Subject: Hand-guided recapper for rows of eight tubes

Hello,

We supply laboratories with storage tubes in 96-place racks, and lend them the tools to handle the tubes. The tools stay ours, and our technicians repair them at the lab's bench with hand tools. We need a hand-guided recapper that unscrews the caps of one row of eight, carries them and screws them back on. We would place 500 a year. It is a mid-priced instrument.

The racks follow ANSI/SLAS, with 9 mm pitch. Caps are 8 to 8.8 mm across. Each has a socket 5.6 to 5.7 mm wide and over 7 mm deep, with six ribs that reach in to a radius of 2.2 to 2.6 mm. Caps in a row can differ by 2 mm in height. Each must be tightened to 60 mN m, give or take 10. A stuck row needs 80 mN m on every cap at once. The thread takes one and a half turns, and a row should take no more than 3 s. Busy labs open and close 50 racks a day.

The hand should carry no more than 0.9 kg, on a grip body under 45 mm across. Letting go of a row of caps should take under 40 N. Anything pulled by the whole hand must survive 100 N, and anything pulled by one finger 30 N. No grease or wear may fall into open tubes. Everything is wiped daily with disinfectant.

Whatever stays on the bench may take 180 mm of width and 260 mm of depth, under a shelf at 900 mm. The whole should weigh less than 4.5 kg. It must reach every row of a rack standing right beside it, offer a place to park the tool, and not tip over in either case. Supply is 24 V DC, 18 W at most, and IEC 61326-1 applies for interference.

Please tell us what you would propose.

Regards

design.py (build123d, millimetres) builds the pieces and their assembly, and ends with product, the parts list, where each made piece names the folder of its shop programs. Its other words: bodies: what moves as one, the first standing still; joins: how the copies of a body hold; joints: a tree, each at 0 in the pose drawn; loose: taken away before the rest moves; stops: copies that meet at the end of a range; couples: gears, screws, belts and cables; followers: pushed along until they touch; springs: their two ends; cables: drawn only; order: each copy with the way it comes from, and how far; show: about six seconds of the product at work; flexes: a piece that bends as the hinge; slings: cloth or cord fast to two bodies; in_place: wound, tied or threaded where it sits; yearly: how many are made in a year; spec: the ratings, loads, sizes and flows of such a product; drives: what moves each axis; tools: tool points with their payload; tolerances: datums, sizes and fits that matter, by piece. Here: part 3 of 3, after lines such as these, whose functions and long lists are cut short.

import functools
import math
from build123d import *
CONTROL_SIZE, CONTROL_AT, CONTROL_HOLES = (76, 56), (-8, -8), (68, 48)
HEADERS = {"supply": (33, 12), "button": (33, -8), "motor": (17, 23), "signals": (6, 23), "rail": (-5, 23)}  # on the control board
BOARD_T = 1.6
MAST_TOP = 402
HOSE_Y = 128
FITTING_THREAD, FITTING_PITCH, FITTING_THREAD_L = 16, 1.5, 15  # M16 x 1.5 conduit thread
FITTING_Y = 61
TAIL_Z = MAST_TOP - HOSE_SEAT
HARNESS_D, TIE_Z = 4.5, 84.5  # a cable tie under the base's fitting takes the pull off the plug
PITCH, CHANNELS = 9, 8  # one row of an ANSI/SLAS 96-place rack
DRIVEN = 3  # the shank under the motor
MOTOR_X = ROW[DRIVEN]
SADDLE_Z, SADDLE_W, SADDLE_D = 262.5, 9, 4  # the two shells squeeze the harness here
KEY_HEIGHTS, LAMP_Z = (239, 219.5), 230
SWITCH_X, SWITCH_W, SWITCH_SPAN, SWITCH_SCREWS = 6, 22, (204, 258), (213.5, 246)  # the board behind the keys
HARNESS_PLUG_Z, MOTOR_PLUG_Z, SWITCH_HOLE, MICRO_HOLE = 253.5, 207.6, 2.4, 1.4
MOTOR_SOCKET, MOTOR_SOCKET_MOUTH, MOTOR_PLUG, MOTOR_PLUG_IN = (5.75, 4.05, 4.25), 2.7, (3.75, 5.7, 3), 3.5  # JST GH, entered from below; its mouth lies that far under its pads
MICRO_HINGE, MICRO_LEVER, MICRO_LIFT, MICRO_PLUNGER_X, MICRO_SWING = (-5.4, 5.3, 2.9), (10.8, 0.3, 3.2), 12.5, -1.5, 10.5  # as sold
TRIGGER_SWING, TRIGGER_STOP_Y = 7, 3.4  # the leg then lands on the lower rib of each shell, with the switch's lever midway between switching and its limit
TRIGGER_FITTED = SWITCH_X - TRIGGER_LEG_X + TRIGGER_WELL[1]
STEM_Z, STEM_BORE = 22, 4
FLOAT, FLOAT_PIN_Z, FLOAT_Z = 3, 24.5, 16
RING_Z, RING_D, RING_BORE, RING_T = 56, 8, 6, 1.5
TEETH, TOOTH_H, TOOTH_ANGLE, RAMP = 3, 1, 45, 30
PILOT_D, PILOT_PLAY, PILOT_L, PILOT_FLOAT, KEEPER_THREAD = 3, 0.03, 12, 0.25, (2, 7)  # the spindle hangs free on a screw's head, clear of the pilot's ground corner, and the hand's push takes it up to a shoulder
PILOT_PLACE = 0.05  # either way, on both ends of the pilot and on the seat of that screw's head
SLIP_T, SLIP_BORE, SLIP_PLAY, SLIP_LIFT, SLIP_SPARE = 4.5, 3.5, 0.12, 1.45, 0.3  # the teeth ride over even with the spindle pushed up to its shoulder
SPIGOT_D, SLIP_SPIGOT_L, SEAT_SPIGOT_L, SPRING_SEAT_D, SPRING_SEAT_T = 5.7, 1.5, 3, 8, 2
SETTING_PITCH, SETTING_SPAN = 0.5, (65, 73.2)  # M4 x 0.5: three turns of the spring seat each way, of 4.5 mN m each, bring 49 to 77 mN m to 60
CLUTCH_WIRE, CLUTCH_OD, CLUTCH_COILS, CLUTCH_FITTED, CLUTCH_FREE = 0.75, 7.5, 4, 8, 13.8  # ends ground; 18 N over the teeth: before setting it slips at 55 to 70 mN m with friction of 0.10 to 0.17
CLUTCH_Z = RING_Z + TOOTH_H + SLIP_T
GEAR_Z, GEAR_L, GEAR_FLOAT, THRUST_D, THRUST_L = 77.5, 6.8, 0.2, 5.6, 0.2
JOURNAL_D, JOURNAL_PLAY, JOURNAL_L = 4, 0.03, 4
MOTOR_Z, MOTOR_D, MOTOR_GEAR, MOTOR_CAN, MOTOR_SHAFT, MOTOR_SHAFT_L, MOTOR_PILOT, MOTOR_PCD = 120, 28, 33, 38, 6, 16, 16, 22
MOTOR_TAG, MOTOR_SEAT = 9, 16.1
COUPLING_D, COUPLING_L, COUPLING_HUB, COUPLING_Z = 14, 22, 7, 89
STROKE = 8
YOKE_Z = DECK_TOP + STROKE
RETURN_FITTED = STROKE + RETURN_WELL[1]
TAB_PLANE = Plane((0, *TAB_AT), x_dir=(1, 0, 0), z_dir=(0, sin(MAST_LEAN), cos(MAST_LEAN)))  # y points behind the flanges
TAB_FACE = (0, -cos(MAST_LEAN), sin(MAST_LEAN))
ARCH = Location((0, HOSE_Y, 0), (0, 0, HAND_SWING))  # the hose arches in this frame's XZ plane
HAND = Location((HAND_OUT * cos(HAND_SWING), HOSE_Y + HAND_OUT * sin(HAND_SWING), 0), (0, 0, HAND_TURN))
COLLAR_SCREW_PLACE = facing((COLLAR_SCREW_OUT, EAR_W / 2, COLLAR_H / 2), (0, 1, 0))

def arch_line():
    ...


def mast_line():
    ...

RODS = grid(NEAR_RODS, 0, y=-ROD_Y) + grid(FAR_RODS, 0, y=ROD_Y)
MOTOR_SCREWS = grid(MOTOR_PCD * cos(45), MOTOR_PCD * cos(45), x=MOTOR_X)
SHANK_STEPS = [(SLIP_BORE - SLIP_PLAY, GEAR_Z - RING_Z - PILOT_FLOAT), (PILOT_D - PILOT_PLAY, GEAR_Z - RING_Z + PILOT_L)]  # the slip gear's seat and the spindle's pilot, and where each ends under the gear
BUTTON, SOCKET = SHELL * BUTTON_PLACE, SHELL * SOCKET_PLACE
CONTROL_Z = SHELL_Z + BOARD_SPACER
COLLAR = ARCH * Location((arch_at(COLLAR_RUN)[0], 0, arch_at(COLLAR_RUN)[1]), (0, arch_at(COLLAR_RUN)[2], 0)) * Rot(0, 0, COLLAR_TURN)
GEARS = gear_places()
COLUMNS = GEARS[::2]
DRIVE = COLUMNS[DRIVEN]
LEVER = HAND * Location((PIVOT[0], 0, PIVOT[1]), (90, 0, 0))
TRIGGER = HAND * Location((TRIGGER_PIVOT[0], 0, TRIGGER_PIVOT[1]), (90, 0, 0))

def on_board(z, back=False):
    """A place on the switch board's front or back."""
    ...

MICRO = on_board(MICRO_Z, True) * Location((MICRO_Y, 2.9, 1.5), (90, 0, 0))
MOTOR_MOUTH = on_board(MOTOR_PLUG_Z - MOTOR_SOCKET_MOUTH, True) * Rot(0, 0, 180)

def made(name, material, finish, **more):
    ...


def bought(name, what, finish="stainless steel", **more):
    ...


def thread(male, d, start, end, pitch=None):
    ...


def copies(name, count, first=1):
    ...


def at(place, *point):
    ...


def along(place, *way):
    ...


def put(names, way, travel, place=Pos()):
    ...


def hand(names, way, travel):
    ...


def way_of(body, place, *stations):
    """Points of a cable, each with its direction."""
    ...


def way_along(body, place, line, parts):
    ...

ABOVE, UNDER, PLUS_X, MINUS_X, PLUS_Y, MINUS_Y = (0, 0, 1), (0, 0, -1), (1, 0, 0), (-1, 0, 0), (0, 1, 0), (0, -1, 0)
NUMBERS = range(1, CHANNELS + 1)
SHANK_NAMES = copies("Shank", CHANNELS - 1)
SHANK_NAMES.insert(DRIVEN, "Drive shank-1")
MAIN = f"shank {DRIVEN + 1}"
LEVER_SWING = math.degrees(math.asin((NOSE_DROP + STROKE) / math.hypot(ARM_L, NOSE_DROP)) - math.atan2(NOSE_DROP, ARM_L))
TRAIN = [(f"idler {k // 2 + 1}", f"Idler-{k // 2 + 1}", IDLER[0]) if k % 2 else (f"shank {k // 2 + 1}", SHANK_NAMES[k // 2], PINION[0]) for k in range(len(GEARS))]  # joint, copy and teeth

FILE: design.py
MESHES = [(TRAIN[k], TRAIN[k - way]) for way, end in ((1, len(TRAIN)), (-1, -1)) for k in range(2 * DRIVEN + way, end, way)]  # follower and driver, outward from the motor
SETTING_THREAD = [thread(True, JOURNAL_D, *[(0, 0, z - GEAR_Z) for z in SETTING_SPAN], SETTING_PITCH)]
DECK_BUSHES, CASE_BUSHES = copies("Bush", len(GEARS)), copies("Bush", len(GEARS), len(GEARS) + 1)
GEARMOTOR = "planetary gear motor 28 mm, 24 V, 60 rpm, 0.6 N m, brushed, with built-in noise suppression (chokes, and a capacitor from each brush to the can)"
COUPLING = "jaw coupling 14 x 22, spider of 98 Shore A, 2 N m, bores 6 with set screw and 4 with pin hole 1.5"
POWER_SWITCH = "panel push button 22 mm, latching, flush, 5 A, lit 24 V"
DC_SOCKET = "DC barrel socket, panel 5.5 x 2.5, M12, 24 V 5 A"
KEY_SWITCH = "tactile switch 6 x 6 x 9.5 with round cap, surface mount, 1.6 N"
MICROSWITCH = "subminiature microswitch with lever, 13 x 6, 3 A, PCB"
HOSE = "hose 11 x 8, polyether polyurethane of 98 Shore A, bending modulus 110 MPa"
RUBBER_FOOT = "rubber foot 20 x 10, screw hole M4, 9 kg"
CONTROL = Pos(*CONTROL_AT, CONTROL_Z + BOARD_T)

product = {
    "name": "Eight-channel screw cap recapper",
    "yearly": 500,
    "pieces": {
        **made("Bottom plate", "mild steel S235", "#46494d paint"),
        **made("Base shell", "ABS", "white plastic"),
        **made("Top panel", "aluminium 5052-H32", "#55565a paint"),
        **made("Control board", "FR4", "green"),
        **made("Mast foot", "aluminium 6061-T6", "aluminium"),
        **made("Left mast plate", "aluminium 5052-H32", "white paint"),
        **made("Right mast plate", "aluminium 5052-H32", "white paint"),
        **made("Splice", "aluminium 5052-H32", "white paint"),
        **made("Gland block", "acetal (POM)", "#2e2e31 plastic"),
        **made("Mast head", "acetal (POM)", "#2e2e31 plastic"),
        **made("Mast cap", "acetal (POM)", "white plastic"),
        **made("Hanger knob", "stainless steel 303", "stainless steel"),
        **made("Spring collar", "acetal (POM)", "black plastic"),
        **made("Near grip shell", "PC-ABS", "white plastic"),
        **made("Far grip shell", "PC-ABS", "white plastic"),
        **made("Top cap", "PC-ABS", "#2e2e31 plastic"),
        **made("Key panel", "PC-ABS", "#2e2e31 plastic"),
        **made("Head cover", "PC-ABS", "white plastic"),
        **made("Switch board", "FR4", "green"),
        **made("Trigger", "acetal (POM)", "#dedede plastic"),
        **made("Eject lever", "aluminium 6061-T6", "aluminium"),
        **made("Lever arm", "stainless steel 304", "stainless steel"),
        **made("Deck", "aluminium 6061-T6", "aluminium"),
        **made("Motor bridge", "aluminium 6061-T6", "aluminium"),
        **made("Guide plate", "acetal (POM)", "white plastic"),
        **made("Wiper", "felt", "white felt"),
        **made("Gear case", "aluminium 6061-T6", "aluminium"),
        **made("Spacer", "aluminium 6061-T6", "aluminium"),
        **made("Shank", "case-hardening steel 16MnCr5", "blackened steel", threads=SETTING_THREAD),
        **made("Drive shank", "case-hardening steel 16MnCr5", "blackened steel", threads=SETTING_THREAD),
        **made("Idler", "case-hardening steel 16MnCr5", "blackened steel"),
        **made("Spring seat", "brass C360", "brass", threads=[thread(False, JOURNAL_D, (0, 0, SPRING_SEAT_T), (0, 0, -SEAT_SPIGOT_L), SETTING_PITCH)]),
        **made("Clutch spring", "spring steel", "steel"),
        **made("Slip gear", "stainless steel 420", "stainless steel"),
        **made("Spindle", "stainless steel 420", "stainless steel"),
        **made("Bit", "stainless steel 303", "stainless steel"),
        **made("Ejector plate", "aluminium 5052-H32", "aluminium"),
        **made("Extension plate", "aluminium 6061-T6", "aluminium"),
        **made("Ejector rod", "stainless steel 303", "stainless steel"),
        **made("Return spring", "spring steel", "steel"),
        **made("Float spring", "stainless steel 304", "stainless steel"),
        **made("Trigger spring", "spring steel", "steel"),
        **made("Hose tail", "brass C360", "brass"),
        **bought("Rubber foot", RUBBER_FOOT, "black rubber", material="rubber", grams=2.8),
        **bought("Foot washer", RUBBER_FOOT, "zinc steel", material="zinc steel", grams=0.6),
        **bought("Power switch", POWER_SWITCH, material="stainless steel 304", grams=28.8, threads=[thread(True, 22, (0, 0, 0), (0, 0, -16))]),
        **bought("Power button", POWER_SWITCH, material="stainless steel 304", grams=4.8),
        **bought("Power switch nut", POWER_SWITCH, "nickel", material="nickel brass", grams=5, threads=[thread(False, 22, (0, 0, -2), (0, 0, -5))]),
        **bought("Supply socket", DC_SOCKET, "black plastic", material="pa6, glass-filled", grams=2, threads=[thread(True, 12, (0, 0, 0), (0, 0, -14))]),
        **bought("Supply socket contacts", DC_SOCKET, "nickel", material="brass, nickel-plated", grams=0.55),
        **bought("Supply socket nut", DC_SOCKET, "nickel", material="nickel brass", grams=2, threads=[thread(False, 12, (0, 0, -2), (0, 0, -6.3))]),
        **bought("Supply plug", "DC plug 5.5 x 2.5 on the lead of a desk power adapter, 110-240 V to 24 V 2 A", "#b4b4b8 plastic", material="PVC", grams=5),
        **bought("Board spacer", "round spacer M3 x 6, bore 3.2, outside 6, nylon", "white plastic", material="PA6", grams=0.14),
        **bought("Hose fitting", "straight push-in conduit fitting M16 x 1.5 for 11 mm hose", "#2e2e31 plastic", material="PA6", grams=6, threads=[thread(True, FITTING_THREAD, (0, 0, 0), (0, 0, -FITTING_THREAD_L))]),
        **bought("Mast hose", f"{HOSE}, 210 long", "black rubber", material="TPE", grams=11),
        # Hose and coil take about 1 N of the handpiece's weight, and keep it upright on its bits. The hose is no stiffer than that needs:
        # with the handpiece held over its knob, the stand bears down at y = 63, and its rear feet reach to 163.
        **bought("Arch hose", f"{HOSE}, 735 long, heat-set to the arch that it has at full lift", "black rubber", material="TPE", grams=40),
        **bought("Support spring", "compression spring 2.2 x 20, straight, pitch 9.3, 260 long, cut from a stock length", "blackened steel", material="spring steel", grams=48, flexible=True),
        **bought("Cable tie", "cable tie 2.5 x 100, nylon, 80 N", "natural white nylon", material="pa66", grams=0.3, flexible=True),
        **bought("Gearbox", GEARMOTOR, "steel", material="steel and zinc", grams=85.8, threads=[thread(False, 3, (x - MOTOR_X, y, 0), (x - MOTOR_X, y, -5)) for x, y in MOTOR_SCREWS]),
        **bought("Motor", GEARMOTOR, "grey zinc steel", material="zinc steel", grams=85),
        **bought("Motor shaft", GEARMOTOR, "steel", material="steel C45", grams=5.3),
        **bought("Motor hub", COUPLING, "aluminium", material="aluminium", grams=3, threads=[thread(False, 3, (COUPLING_D / 2, 0, COUPLING_HUB / 2), (MOTOR_SHAFT / 2, 0, COUPLING_HUB / 2))]),
        **bought("Shank hub", COUPLING, "aluminium", material="aluminium", grams=3.3),
        **bought("Coupling spider", COUPLING, "red plastic", material="TPU", grams=0.8),
        **bought("Bush", "flanged sintered bush 4 x 6 x 4, flange 8 x 1", "bronze", material="sintered bronze SINT-A50, oil-soaked", grams=0.55),
        **bought("Hub pin", "slotted spring pin ISO 8752 1.5 x 12, heavy duty, 1.58 kN", "blackened steel", material="spring steel", grams=0.1, flexible=True),
        **bought("Clutch pin", "slotted spring pin ISO 8752 1.5 x 8, heavy duty, 1.58 kN", "blackened steel", material="spring steel", grams=0.066, flexible=True),

        **bought("Bit pin", "slotted spring pin ISO 8752 1.5 x 8, heavy duty, stainless", material="stainless spring steel 301", grams=0.066, flexible=True),
        **bought("Key switch", KEY_SWITCH, "black plastic", material="pa6", grams=0.25),
        **bought("Key", KEY_SWITCH, "#55565a plastic", material="pom", grams=0.2),
        **bought("Lamp", "LED 5", "white plastic"),
        **bought("Trigger switch", MICROSWITCH, "black plastic", material="pbt", grams=0.5),
        **bought("Trigger switch terminals", MICROSWITCH, "silver-plated", material="brass", grams=0.07),
        **bought("Trigger switch lever", MICROSWITCH, material="stainless steel 301", grams=0.1),
        **bought("Motor socket", "side-entry header JST GH SM02B-GHS-TB, 2 ways, 1 A", "white plastic", material="pa6", grams=0.1),
        **bought("Motor plug", "latching plug JST GH GHR-02V-S, 2 ways, 1 A, on the motor's leads", "white plastic", material="pbt", grams=0.1),
        **bought("Insert", "INSERT M4x8", "brass"),
        **bought("Foot screw", "ISO4762 M4x10"),
        **bought("Shell screw", "ISO7380 M4x16"),
        **bought("Board screw", "ISO4762 M3x14"),
        **bought("Mast dowel", "ISO2338 4x16"),
        **bought("Mast foot screw", "ISO4762 M5x20"),
        **bought("Tongue screw", "ISO7380 M4x10"),
        **bought("Splice screw", "ISO7380 M3x8", "#e8e8e8 paint"),
        **bought("Gland block screw", "ISO4762 M4x16", "blackened steel"),
        **bought("Mast head screw", "ISO7380 M4x12", "blackened steel"),
        **bought("Mast head pin", "ISO2338 3x10"),
        **bought("Hose screw", "ISO4026 M5x8", "blackened steel"),
        **bought("Mast cap screw", "ISO10642 M3x10"),
        **bought("Knob screw", "ISO10642 M3x10"),
        **bought("Spring screw", "ISO4762 M2x8", "blackened steel"),
        **bought("Collar screw", "ISO4762 M2.5x14", "blackened steel"),
        **bought("Grip screw", "TAPPING 2.2x9.5"),
        **bought("Switch board screw", "TAPPING 2.2x6.5"),
        **bought("Trigger pin", "ISO2338 2x16"),
        **bought("Head cover screw", "ISO7380 M2.5x8"),
        **bought("Deck dowel", "ISO2338 2.5x14"),
        **bought("Arm dowel", "ISO2338 3x22"),
        **bought("Lever pivot", "hardened dowel pin ISO 8734 3 x 32, martensitic stainless steel", material="stainless steel 420", grams=1.8),
        **bought("Deck screw", "ISO7380 M3x12"),
        **bought("Guide plate screw", "ISO10642 M3x12"),
        # The screws from here on turn or shake, and go in with medium threadlocker.
        **bought("Bridge screw", "ISO7380 M2.5x20"),
        **bought("Gear case screw", "ISO7380 M2.5x12"),
        **bought("Motor screw", "ISO7380 M3x12"),
        **bought("Motor hub screw", "ISO4026 M3x4"),
        **bought("Spindle screw", "ISO4762 M2x6"),
        **bought("Extension plate screw", "ISO10642 M2x8"),
        **bought("Ejector plate screw", "ISO10642 M2x6"),
    },
    "bodies": {
        "stand": ["Bottom plate-1"],
        "power button": ["Power button-1"],
        "arch": ["Support spring-1", "Spring collar-1", "Collar screw-1"],
        "handpiece": ["Deck-1", "Arch hose-1", "Hose fitting-3", "Near grip shell-1", "Far grip shell-1", *copies("Grip screw", 4), "Top cap-1", "Key panel-1", "Switch board-1",
                      *copies("Switch board screw", 2), *copies("Key switch", 2), "Lamp-1", "Trigger switch-1", "Trigger switch terminals-1", "Motor socket-1", "Motor plug-1", "Trigger pin-1", "Head cover-1", *copies("Head cover screw", 2),
                      *copies("Deck dowel", 2), "Gear case-1", *copies("Gear case screw", 2), *copies("Bridge screw", 4), *copies("Spacer", 4), *copies("Deck screw", 4), "Guide plate-1",
                      *copies("Guide plate screw", 4), "Motor bridge-1", "Gearbox-1", "Motor-1", *copies("Motor screw", 4), *DECK_BUSHES, *CASE_BUSHES, "Wiper-1",
                      *copies("Return spring", 4), "Trigger spring-1", "Lever pivot-1"],
        **{f"shank {k}": [name, f"Spring seat-{k}", f"Clutch spring-{k}", f"Clutch pin-{k}", f"Spindle screw-{k}"]
           + ["Motor shaft-1", "Motor hub-1", "Motor hub screw-1", "Coupling spider-1", "Shank hub-1", "Hub pin-1"] * (k == DRIVEN + 1) for k, name in zip(NUMBERS, SHANK_NAMES)},
        **{joint: [name] for joint, name, _ in TRAIN[1::2]},
        **{f"slip gear {k}": [f"Slip gear-{k}"] for k in NUMBERS},
        **{f"spindle {k}": [f"Spindle-{k}"] for k in NUMBERS},
        **{f"bit {k}": [f"Bit-{k}", f"Bit pin-{k}", f"Float spring-{k}"] for k in NUMBERS},
        "lever": ["Eject lever-1", *copies("Lever arm", 2), "Arm dowel-1"],
        "ejector": ["Extension plate-1", "Ejector plate-1", *copies("Ejector rod", 4), *copies("Extension plate screw", 4), *copies("Ejector plate screw", 4)],
        "trigger": ["Trigger-1"],
        "switch lever": ["Trigger switch lever-1"],
        "cap key": ["Key-1"],
        "uncap key": ["Key-2"],
    },
    "joins": [
        ["Top panel-1", "Base shell-1", "glue"],  # an elastic glue, since the two swell unlike
        *[[name, "Base shell-1", "press"] for name in copies("Insert", 4)],  # knurled, and set with heat
        *[[name, "Bottom plate-1", "press"] for name in copies("Mast dowel", 2)],
        ["Supply plug-1", "Supply socket contacts-1", "press"],  # plugged in, and kept by the socket's contact spring
        *[[hose, name, "press"] for hose, name in zip(("Mast hose-1", "Mast hose-1", "Arch hose-1"), copies("Hose fitting", 3))],  # pushed in, and kept by the fitting's claws
        ["Arch hose-1", "Hose tail-1", "press"],
        ["Spring collar-1", "Arch hose-1", "clamp"],
        *[[name, "Switch board-1", "solder"] for name in (*copies("Key switch", 2), "Lamp-1", "Trigger switch terminals-1", "Motor socket-1")],
        ["Motor plug-1", "Motor socket-1", "snap"],
        *[[name, "Deck-1", "press"] for name in (*copies("Deck dowel", 2), *DECK_BUSHES)],
        *[[name, "Gear case-1", "press"] for name in CASE_BUSHES],
        *[["Hub pin-1", name, "press"] for name in ("Shank hub-1", "Drive shank-1")],
        *[[f"Clutch pin-{k}", name, "press"] for k, name in zip(NUMBERS, SHANK_NAMES)],
        *[[f"Bit pin-{k}", f"Bit-{k}", "press"] for k in NUMBERS],
        ["Wiper-1", "Guide plate-1", "press"],
        *[["Arm dowel-1", name, "press"] for name in ("Eject lever-1", *copies("Lever arm", 2))],
        ["Lever pivot-1", "Motor bridge-1", "press"],
    ],
    "joints": [
        {"name": "swing", "type": "hinge", "on": "stand", "moves": "arch", "at": [0, HOSE_Y, MAST_TOP + 10], "axis": ABOVE, "range": [-5, 90], "flexes": "Arch hose-1"},
        {"name": "lift", "type": "slide", "on": "arch", "moves": "handpiece", "at": at(HAND, 0, 0, 0), "axis": ABOVE, "range": [0, 150], "loose": True},
        *[{"name": joint, "type": "hinge", "on": "handpiece", "moves": joint, "at": at(place, 0, 0, GEAR_Z), "axis": ABOVE} for (joint, _, _), place in zip(TRAIN, GEARS)],
        *[{"name": f"slip {k}", "type": "hinge", "on": f"shank {k}", "moves": f"spindle {k}", "at": at(place, 0, 0, RING_Z), "axis": ABOVE} for k, place in zip(NUMBERS, COLUMNS)],
        *[{"name": f"clutch {k}", "type": "slide", "on": f"shank {k}", "moves": f"slip gear {k}", "at": at(place, 0, 0, CLUTCH_Z), "axis": ABOVE, "range": [0, SLIP_LIFT]} for k, place in zip(NUMBERS, COLUMNS)],
        *[{"name": f"float {k}", "type": "slide", "on": f"spindle {k}", "moves": f"bit {k}", "at": at(place, 0, 0, FLOAT_PIN_Z), "axis": ABOVE, "range": [0, FLOAT]} for k, place in zip(NUMBERS, COLUMNS)],
        {"name": "lever", "type": "hinge", "on": "handpiece", "moves": "lever", "at": at(LEVER, 0, 0, 0), "axis": along(HAND, *PLUS_Y), "range": [0, LEVER_SWING]},
        {"name": "ejector", "type": "slide", "on": "handpiece", "moves": "ejector", "at": at(HAND, 0, 0, YOKE_Z), "axis": UNDER, "range": [0, STROKE]},
        {"name": "trigger", "type": "hinge", "on": "handpiece", "moves": "trigger", "at": at(TRIGGER, 0, 0, 0), "axis": along(HAND, *MINUS_Y), "range": [0, TRIGGER_SWING]},
        {"name": "switch lever", "type": "hinge", "on": "handpiece", "moves": "switch lever", "at": at(MICRO, *MICRO_HINGE), "axis": along(MICRO, *UNDER), "range": [0, MICRO_SWING]},
        *[{"name": name, "type": "slide", "on": "handpiece", "moves": name, "at": at(on_board(z), 0, 0, 9.5), "axis": along(HAND, *MINUS_X), "range": [0, 0.25]} for name, z in zip(("cap key", "uncap key"), KEY_HEIGHTS)],
        {"name": "power", "type": "slide", "on": "stand", "moves": "power button", "at": at(BUTTON, 0, 0, 2.2), "axis": along(BUTTON, *UNDER), "range": [0, 3]},
    ],
    "stops": [{"joint": "lever", "at": 0, "between": ["Lever arm-1", "Motor bridge-1"]}, {"joint": "ejector", "at": STROKE, "between": ["Extension plate-1", "Deck-1"]},
              {"joint": "trigger", "at": 0, "between": ["Trigger-1", "Far grip shell-1"]}, {"joint": "trigger", "at": TRIGGER_SWING, "between": ["Trigger-1", "Near grip shell-1"]},
              *[{"joint": f"float {k}", "at": end, "between": [f"Bit pin-{k}", f"Spindle-{k}"]} for k in NUMBERS for end in (0, FLOAT)]],
    "couples": [{"follows": follower[0], "drive": driver[0], "ratio": -driver[2] / follower[2], "between": [follower[1], driver[1]]} for follower, driver in MESHES],
    "followers": [
        *[{"joint": f"clutch {k}", "between": [f"Slip gear-{k}", f"Spindle-{k}"], "toward": -1} for k in NUMBERS],
        {"joint": "ejector", "between": ["Extension plate-1", "Lever arm-1"], "toward": -1},
        {"joint": "switch lever", "between": ["Trigger switch lever-1", "Trigger-1"], "toward": -1},
    ],
    "springs": [
        *[{"copy": f"Clutch spring-{k}", "from": [f"slip gear {k}", at(place, 0, 0, CLUTCH_Z)], "to": [f"shank {k}", at(place, 0, 0, CLUTCH_Z + CLUTCH_FITTED)]} for k, place in zip(NUMBERS, COLUMNS)],
        *[{"copy": f"Float spring-{k}", "from": [f"bit {k}", at(place, 0, 0, FLOAT_Z)], "to": [f"spindle {k}", at(place, 0, 0, STEM_Z)]} for k, place in zip(NUMBERS, COLUMNS)],
        *[{"copy": name, "from": ["handpiece", at(HAND, x, y, YOKE_Z - RETURN_FITTED)], "to": ["ejector", at(HAND, x, y, YOKE_Z)]} for name, (x, y) in zip(copies("Return spring", 4), RODS)],
        {"copy": "Trigger spring-1", "from": ["handpiece", at(HAND, SWITCH_X, 0, SWITCH_SCREWS[0])], "to": ["trigger", at(HAND, SWITCH_X - TRIGGER_FITTED, 0, SWITCH_SCREWS[0])]},
    ],
    "slings": [["Arch hose-1", "arch", "handpiece"]],
    "tolerances": {  # the faces that give each spindle its end play
        **{name: {"features": [{"at": [(outer + inner) / 4, 0, -long], "place": PILOT_PLACE} for (outer, long), inner in zip(SHANK_STEPS, (PILOT_D, KEEPER_THREAD[0]))]} for name in ("Shank", "Drive shank")},
        "Spindle": {"features": [{"at": [(PILOT_D + STEM_BORE) / 4, 0, -PILOT_L], "place": PILOT_PLACE}]},
    },
    "drives": [{"joint": MAIN, "by": ["Gearbox-1", "Motor shaft-1"], "rated": 0.6, "peak": 1.2, "speed": 360, "brake": False}],
    "tools": [{"on": f"Bit-{DRIVEN + 1}", "at": at(DRIVE, 0, 0, 0), "payload_kg": 0.005}],
    # 24 V, 2 A: desk adapter, lead, supply socket, control board J1, fuse, power switch on J2 (which so cuts the drive), diode, H-bridge.
    # 5 V, 20 mA: regulator on the control board, for the controller, the keys' pull-ups and the lamp.
    # Motor, 0.35 A rated and 0.7 A at the bridge's current limit: J3, two cores of the harness, switch board J1 and J2, motor leads. The gears, pins and coupling bear the 1.2 N m of that limit.
    # Keys, trigger switch and lamp: the harness's other six cores, on J5 (5 V) and J6 (signals). There is no brake, encoder or fan.
    # The harness is one finished lead. Its three base plugs, none over 7.5 across its corners, are staggered by 15 and pass the hoses and the tail's 7.7 bore one behind the other.
    # It has a loop of 270 in the base, and the other leads are 150 long: all are plugged in with the bottom plate lying open beside the shell.
    "cables": [
        {"d": 4.5, "finish": "#b4b4b8 plastic", "through": way_of("stand", SOCKET, ((0, 0, 36), ABOVE)) + way_of(
            "stand", Pos(0, 0, 2.3), ((70, 270, 0), (0.2, 1, 0)), ((70, 370, 0), (-0.5, 1, 0)), ((8, 394, 0), (-1, -0.15, 0)), ((-61, 376, 0), (-1, -0.2, 0)), ((-171, 378, 0), (-1, 0.4, 0)),
            ((-261, 438, 0), (-1, 0.3, 0)), ((-340, 435, 0), (-1, -0.4, 0)), ((-423, 376, 0), (-1, -0.7, 0)), ((-495, 343, 0), (-1, 0.1, 0)), ((-546, 388, 0), (-1, 1.1, 0)),
            ((-622, 468, 0), (-1, 0.7, 0)), ((-700, 499, 0), (-1, 0.2, 0)))},
        *[{"d": 1.6, "finish": colour, "through": way_of("stand", SOCKET, ((0, y, -18), UNDER)) + way_of(
            "stand", CONTROL, ((47 + dy, 48, 34), ABOVE), ((40, 36, 58 + dy), (-0.5, -1, 0)), ((HEADERS["supply"][0], HEADERS["supply"][1] + dy, 34), UNDER), ((HEADERS["supply"][0], HEADERS["supply"][1] + dy, 3), UNDER))}
          for colour, y, dy in (("red plastic", 0, -1.25), ("black plastic", 4, 1.25))],
        *[{"d": 1.4, "finish": colour, "through": way_of("stand", BUTTON, ((x, y, -36), UNDER)) + way_of(
            "stand", CONTROL, ((52 - dy, -20, 36), ABOVE), ((43, -14 + dy, 62), (-1, 0.5, 0)), ((HEADERS["button"][0], HEADERS["button"][1] + dy, 38), UNDER), ((HEADERS["button"][0], HEADERS["button"][1] + dy, 3), UNDER))}
          for colour, x, y, dy in (("red plastic", -5.5, 0, -3.75), ("red plastic", 0, 0, -1.25), ("yellow plastic", 0, 5.5, 1.25), ("black plastic", 0, -5.5, 3.75))],
        *[{"d": 2, "finish": "black plastic", "through": way_of("stand", CONTROL, ((*HEADERS[name], 3), ABOVE), ((*HEADERS["signals"], 26), ABOVE))} for name in ("motor", "rail")],
        {"d": HARNESS_D, "finish": "black plastic", "through": way_of("stand", CONTROL, ((*HEADERS["signals"], 3), ABOVE), ((*HEADERS["signals"], 26), ABOVE))
         + way_of("stand", Pos(), ((-2, -5, 76), MINUS_Y), ((-2, -30, 76), MINUS_Y), ((-20, -48, 74), MINUS_X), ((-38, -30, 72), PLUS_Y), ((-36, 5, 68), (0.2, 1, 0)), ((-14, 24, 64), (1, 0.5, 0)),
                  ((0, 42, 64), PLUS_Y), ((0, FITTING_Y, TIE_Z), ABOVE)) + way_along("stand", Pos(), mast_line(), (0, 0.08, 0.16, 0.5, 0.84, 0.92, 1))
         + way_of("stand", ARCH, ((0, 0, TAIL_Z), ABOVE)) + way_along("stand", ARCH, arch_line(), (0,)) + way_along("arch", ARCH, arch_line(), [k / 24 for k in range(1, 19)]) + way_along("handpiece", ARCH, arch_line(), [k / 24 for k in range(23, 25)])
         + way_of("handpiece", HAND, ((0, 0, SADDLE_Z), UNDER), ((SWITCH_X - 3.5, 0, HARNESS_PLUG_Z), (0.6, 0, -1)))},
        *[{"d": 1.1, "finish": colour, "through": way_of("handpiece", MOTOR_MOUTH, ((-s * 0.63, MOTOR_PLUG_IN - MOTOR_PLUG[1], 2), MINUS_Y))
           + way_of("handpiece", HAND, ((MOTOR_X, s * MOTOR_TAG, MOTOR_Z + MOTOR_GEAR + MOTOR_CAN + 5), (-1, s / 2, 0)))} for colour, s in (("red plastic", 1), ("black plastic", -1))],
    ],
    "order": [
        put("Base shell-1", ABOVE, 10),
        put(copies("Insert", 4), UNDER, 12),
        put(["Power switch-1", "Power button-1"], ABOVE, 42, BUTTON),
        put("Power switch nut-1", UNDER, 38, BUTTON),
        put(["Supply socket-1", "Supply socket contacts-1"], ABOVE, 22, SOCKET),
        put("Supply socket nut-1", UNDER, 18, SOCKET),
        {"group": "column", "steps": [
            put("Mast head-1", ABOVE, 10),
            put("Gland block-1", UNDER, 10),
            put(copies("Gland block screw", 2), UNDER, 40),
            put("Hose fitting-2", UNDER, 15),
            put("Mast hose-1", UNDER, 20),
            put("Mast head pin-1", MINUS_X, 12),
            put("Mast head pin-2", PLUS_X, 12),
            put("Left mast plate-1", MINUS_X, 20),
            put("Right mast plate-1", PLUS_X, 20),
            put("Mast head screw-1", MINUS_X, 16),
            put("Mast head screw-2", PLUS_X, 16),
            put("Splice-1", TAB_PLANE.z_dir, 62),
            put(copies("Splice screw", 4), TAB_FACE, 12)]},
        {"group": "hanger", "steps": [put("Mast cap-1", ABOVE, 10), put("Hanger knob-1", ABOVE, 10), put("Knob screw-1", UNDER, 14)]},
        {"group": "mast", "steps": [
            put("Mast foot-1", ABOVE, 10),
            put("Top panel-1", ABOVE, 10),
            put("Hose fitting-1", ABOVE, 15),
            put("@column", ABOVE, 52),
            put(copies("Tongue screw", 2), MINUS_X, 14),
            put(copies("Tongue screw", 2, 3), PLUS_X, 14),
            put("@hanger", ABOVE, 10),
            put(copies("Mast cap screw", 2), ABOVE, 14)]},
        put("@mast", ABOVE, 90),
        {"group": "motor", "steps": [
            hand("Motor bridge-1", ABOVE, 10),
            hand(["Gearbox-1", "Motor-1", "Motor shaft-1"], ABOVE, 22),
            hand(copies("Motor screw", 4), UNDER, 35),
            hand("Motor hub-1", UNDER, 25),
            put("Motor hub screw-1", PLUS_X, 22, DRIVE)]},
        {"group": "lever", "steps": [
            hand("Eject lever-1", ABOVE, 10),
            hand("Arm dowel-1", PLUS_Y, 24),
            hand("Lever arm-1", MINUS_Y, 8),
            hand("Lever arm-2", PLUS_Y, 8)]},
        {"group": "keys", "steps": [
            hand("Switch board-1", ABOVE, 10),
            hand([*copies("Key switch", 2), *copies("Key", 2), "Lamp-1"], PLUS_X, 8),
            hand(["Trigger switch-1", "Trigger switch terminals-1", "Trigger switch lever-1"], MINUS_X, 8),
            hand("Motor socket-1", MINUS_X, 8),
            hand("Key panel-1", PLUS_X, 14),
            hand(copies("Switch board screw", 2), MINUS_X, 10),
            hand("Top cap-1", ABOVE, 20)]},
        {"group": "gear case", "steps": [hand("Gear case-1", ABOVE, 10), *[hand(CASE_BUSHES[k::2], ABOVE, 12) for k in (0, 1)]]},
        {"group": "guide", "steps": [hand("Guide plate-1", ABOVE, 10), hand("Wiper-1", ABOVE, 8)]},
        *[{"group": f"bit {k}", "steps": [hand(f"Bit-{k}", ABOVE, 10), hand(f"Float spring-{k}", ABOVE, 18)]} for k in NUMBERS],
        {"group": "handpiece", "steps": [
            hand("Deck-1", ABOVE, 10),
            hand(copies("Deck dowel", 2), ABOVE, 14),
            *[hand(DECK_BUSHES[k::2], UNDER, 10) for k in (0, 1)],
            hand(SHANK_NAMES, UNDER, 16),
            hand(copies("Idler", CHANNELS - 1), UNDER, 46),
            hand("@gear case", UNDER, 40),
            hand(copies("Gear case screw", 2), UNDER, 45),
            *[hand(copies(name, CHANNELS), UNDER, 30) for name in ("Spring seat", "Clutch spring", "Slip gear")],
            *[put(f"Clutch pin-{k}", PLUS_Y, 10, place) for k, place in zip(NUMBERS, COLUMNS)],  # one at a time and in view, with the slip gear pushed up against its 15 N
            hand(copies("Spindle", CHANNELS), UNDER, 15),
            hand(copies("Spindle screw", CHANNELS), UNDER, 32),
            hand("Shank hub-1", ABOVE, 10),
            put("Hub pin-1", PLUS_Y, 14, DRIVE),
            hand("Coupling spider-1", ABOVE, 12),
            hand(copies("Ejector rod", 4), UNDER, 30),
            hand(copies("Return spring", 4), ABOVE, 14),
            hand("Extension plate-1", ABOVE, 12),
            hand(copies("Extension plate screw", 4), ABOVE, 12),
            hand("@motor", ABOVE, 20),
            hand(copies("Bridge screw", 4), UNDER, 30),
            hand("@lever", MINUS_X, 45),
            hand("Lever pivot-1", PLUS_Y, 36),
            hand(copies("Spacer", 4), UNDER, 10),
            hand(copies("Deck screw", 4), ABOVE, 15),
            hand("@guide", UNDER, 42),
            hand(copies("Guide plate screw", 4), UNDER, 20),
            *[hand(f"@bit {k}", UNDER, 12) for k in NUMBERS],
            *[put(f"Bit pin-{k}", PLUS_Y, 10, place) for k, place in zip(NUMBERS, COLUMNS)],
            hand("Head cover-1", UNDER, 72),  # once each channel is set to 60 mN m on a gauge at its bit, with guide plate and wiper in place, and its seat is locked
            hand(copies("Head cover screw", 2), UNDER, 10),
            hand("Ejector plate-1", UNDER, 16),
            hand(copies("Ejector plate screw", 4), UNDER, 14),
            hand("Near grip shell-1", MINUS_Y, 30),
            hand("Trigger pin-1", PLUS_Y, 14),
            hand("Trigger-1", PLUS_Y, 18),
            hand("@keys", PLUS_Y, 22),
            hand("Motor plug-1", UNDER, 5),
            hand("Trigger spring-1", PLUS_Y, 22),
            hand("Hose fitting-3", ABOVE, 15),
            hand("Far grip shell-1", PLUS_Y, 30),  # once the harness is led out through the fitting and plugged into the switch board
            hand(copies("Grip screw", 4), PLUS_Y, 32)]},
        hand("@handpiece", PLUS_X, 60),
        put("Hose tail-1", ABOVE, 45),  # already in the end of the arch hose
        put("Support spring-1", ABOVE, 18),
        put("Spring screw-1", MINUS_X, 12),
        put("Spring screw-2", PLUS_X, 12),
        put("Spring collar-1", ABOVE, 10, COLLAR),
        {"put": ["Arch hose-1"], "in_place": "threaded"},
        put("Hose screw-1", MINUS_Y, 45),
        put("Collar screw-1", ABOVE, 18, COLLAR * COLLAR_SCREW_PLACE),
        {"put": ["Cable tie-1"], "in_place": "tied"},  # on the harness, drawn down through hoses and mast into the open shell
        {"group": "floor", "steps": [
            put("Bottom plate-1", ABOVE, 20),
            put(copies("Mast dowel", 2), ABOVE, 12),
            put(copies("Board spacer", 4), ABOVE, 10),
            put("Control board-1", ABOVE, 20),
            put(copies("Board screw", 4), ABOVE, 20),
            put([*copies("Rubber foot", 4), *copies("Foot washer", 4)], UNDER, 10),
            put(copies("Foot screw", 4), UNDER, 20)]},
        put("@floor", UNDER, 30),  # once all five plugs are in
        put(copies("Mast foot screw", 2), UNDER, 25),
        put(copies("Shell screw", 4), UNDER, 20),
        put("Supply plug-1", ABOVE, 14, SOCKET),
    ],
    "show": [
        {"move": {"power": 3, "lift": 85}, "seconds": 0.6},
        {"move": {"swing": 14, "lift": 50, "uncap key": 0.25}, "seconds": 0.5},
        {"move": {"lift": 49, "uncap key": 0, **{f"float {k}": 1 for k in NUMBERS}}, "seconds": 0.2},
        {"move": {"trigger": TRIGGER_SWING, MAIN: 450, **{f"float {k}": FLOAT - k % 3 / 2 for k in NUMBERS}}, "seconds": 1.25, "steady": True},
        {"move": {"trigger": 0, "lift": 85, "swing": 21, "cap key": 0.25, **{f"float {k}": 0 for k in NUMBERS}}, "seconds": 0.5},
        {"move": {"lift": 49, "swing": 28, "cap key": 0, **{f"float {k}": FLOAT - k % 3 / 2 for k in NUMBERS}}, "seconds": 0.5},
        {"move": {"trigger": TRIGGER_SWING, MAIN: 120, **{f"float {k}": 1 for k in NUMBERS}}, "seconds": 0.9, "steady": True},
        {"move": {MAIN: 0, **{f"slip {k}": 360 / TEETH for k in NUMBERS}}, "seconds": 0.35, "steady": True},
        {"move": {"trigger": 0, "lever": LEVER_SWING, "lift": 50 + STROKE, **{f"float {k}": 0 for k in NUMBERS}}, "seconds": 0.5},
        {"move": {"lever": 0, "lift": 70, "swing": 0}, "seconds": 0.7},
        {"move": {"lift": 0}, "seconds": 0.4},
    ],
    "spec": {
        "grams": 4200,
        "volts": 24,
        "watts": 18,
        "work": [{"drive": "lever", "by": "hand", "out": "ejector", "travel": STROKE, "newtons": 40}],
        "loads": [{"joint": "lever", "newtons": 100}, {"joint": MAIN, "newton_metres": 0.6}],
    },
}
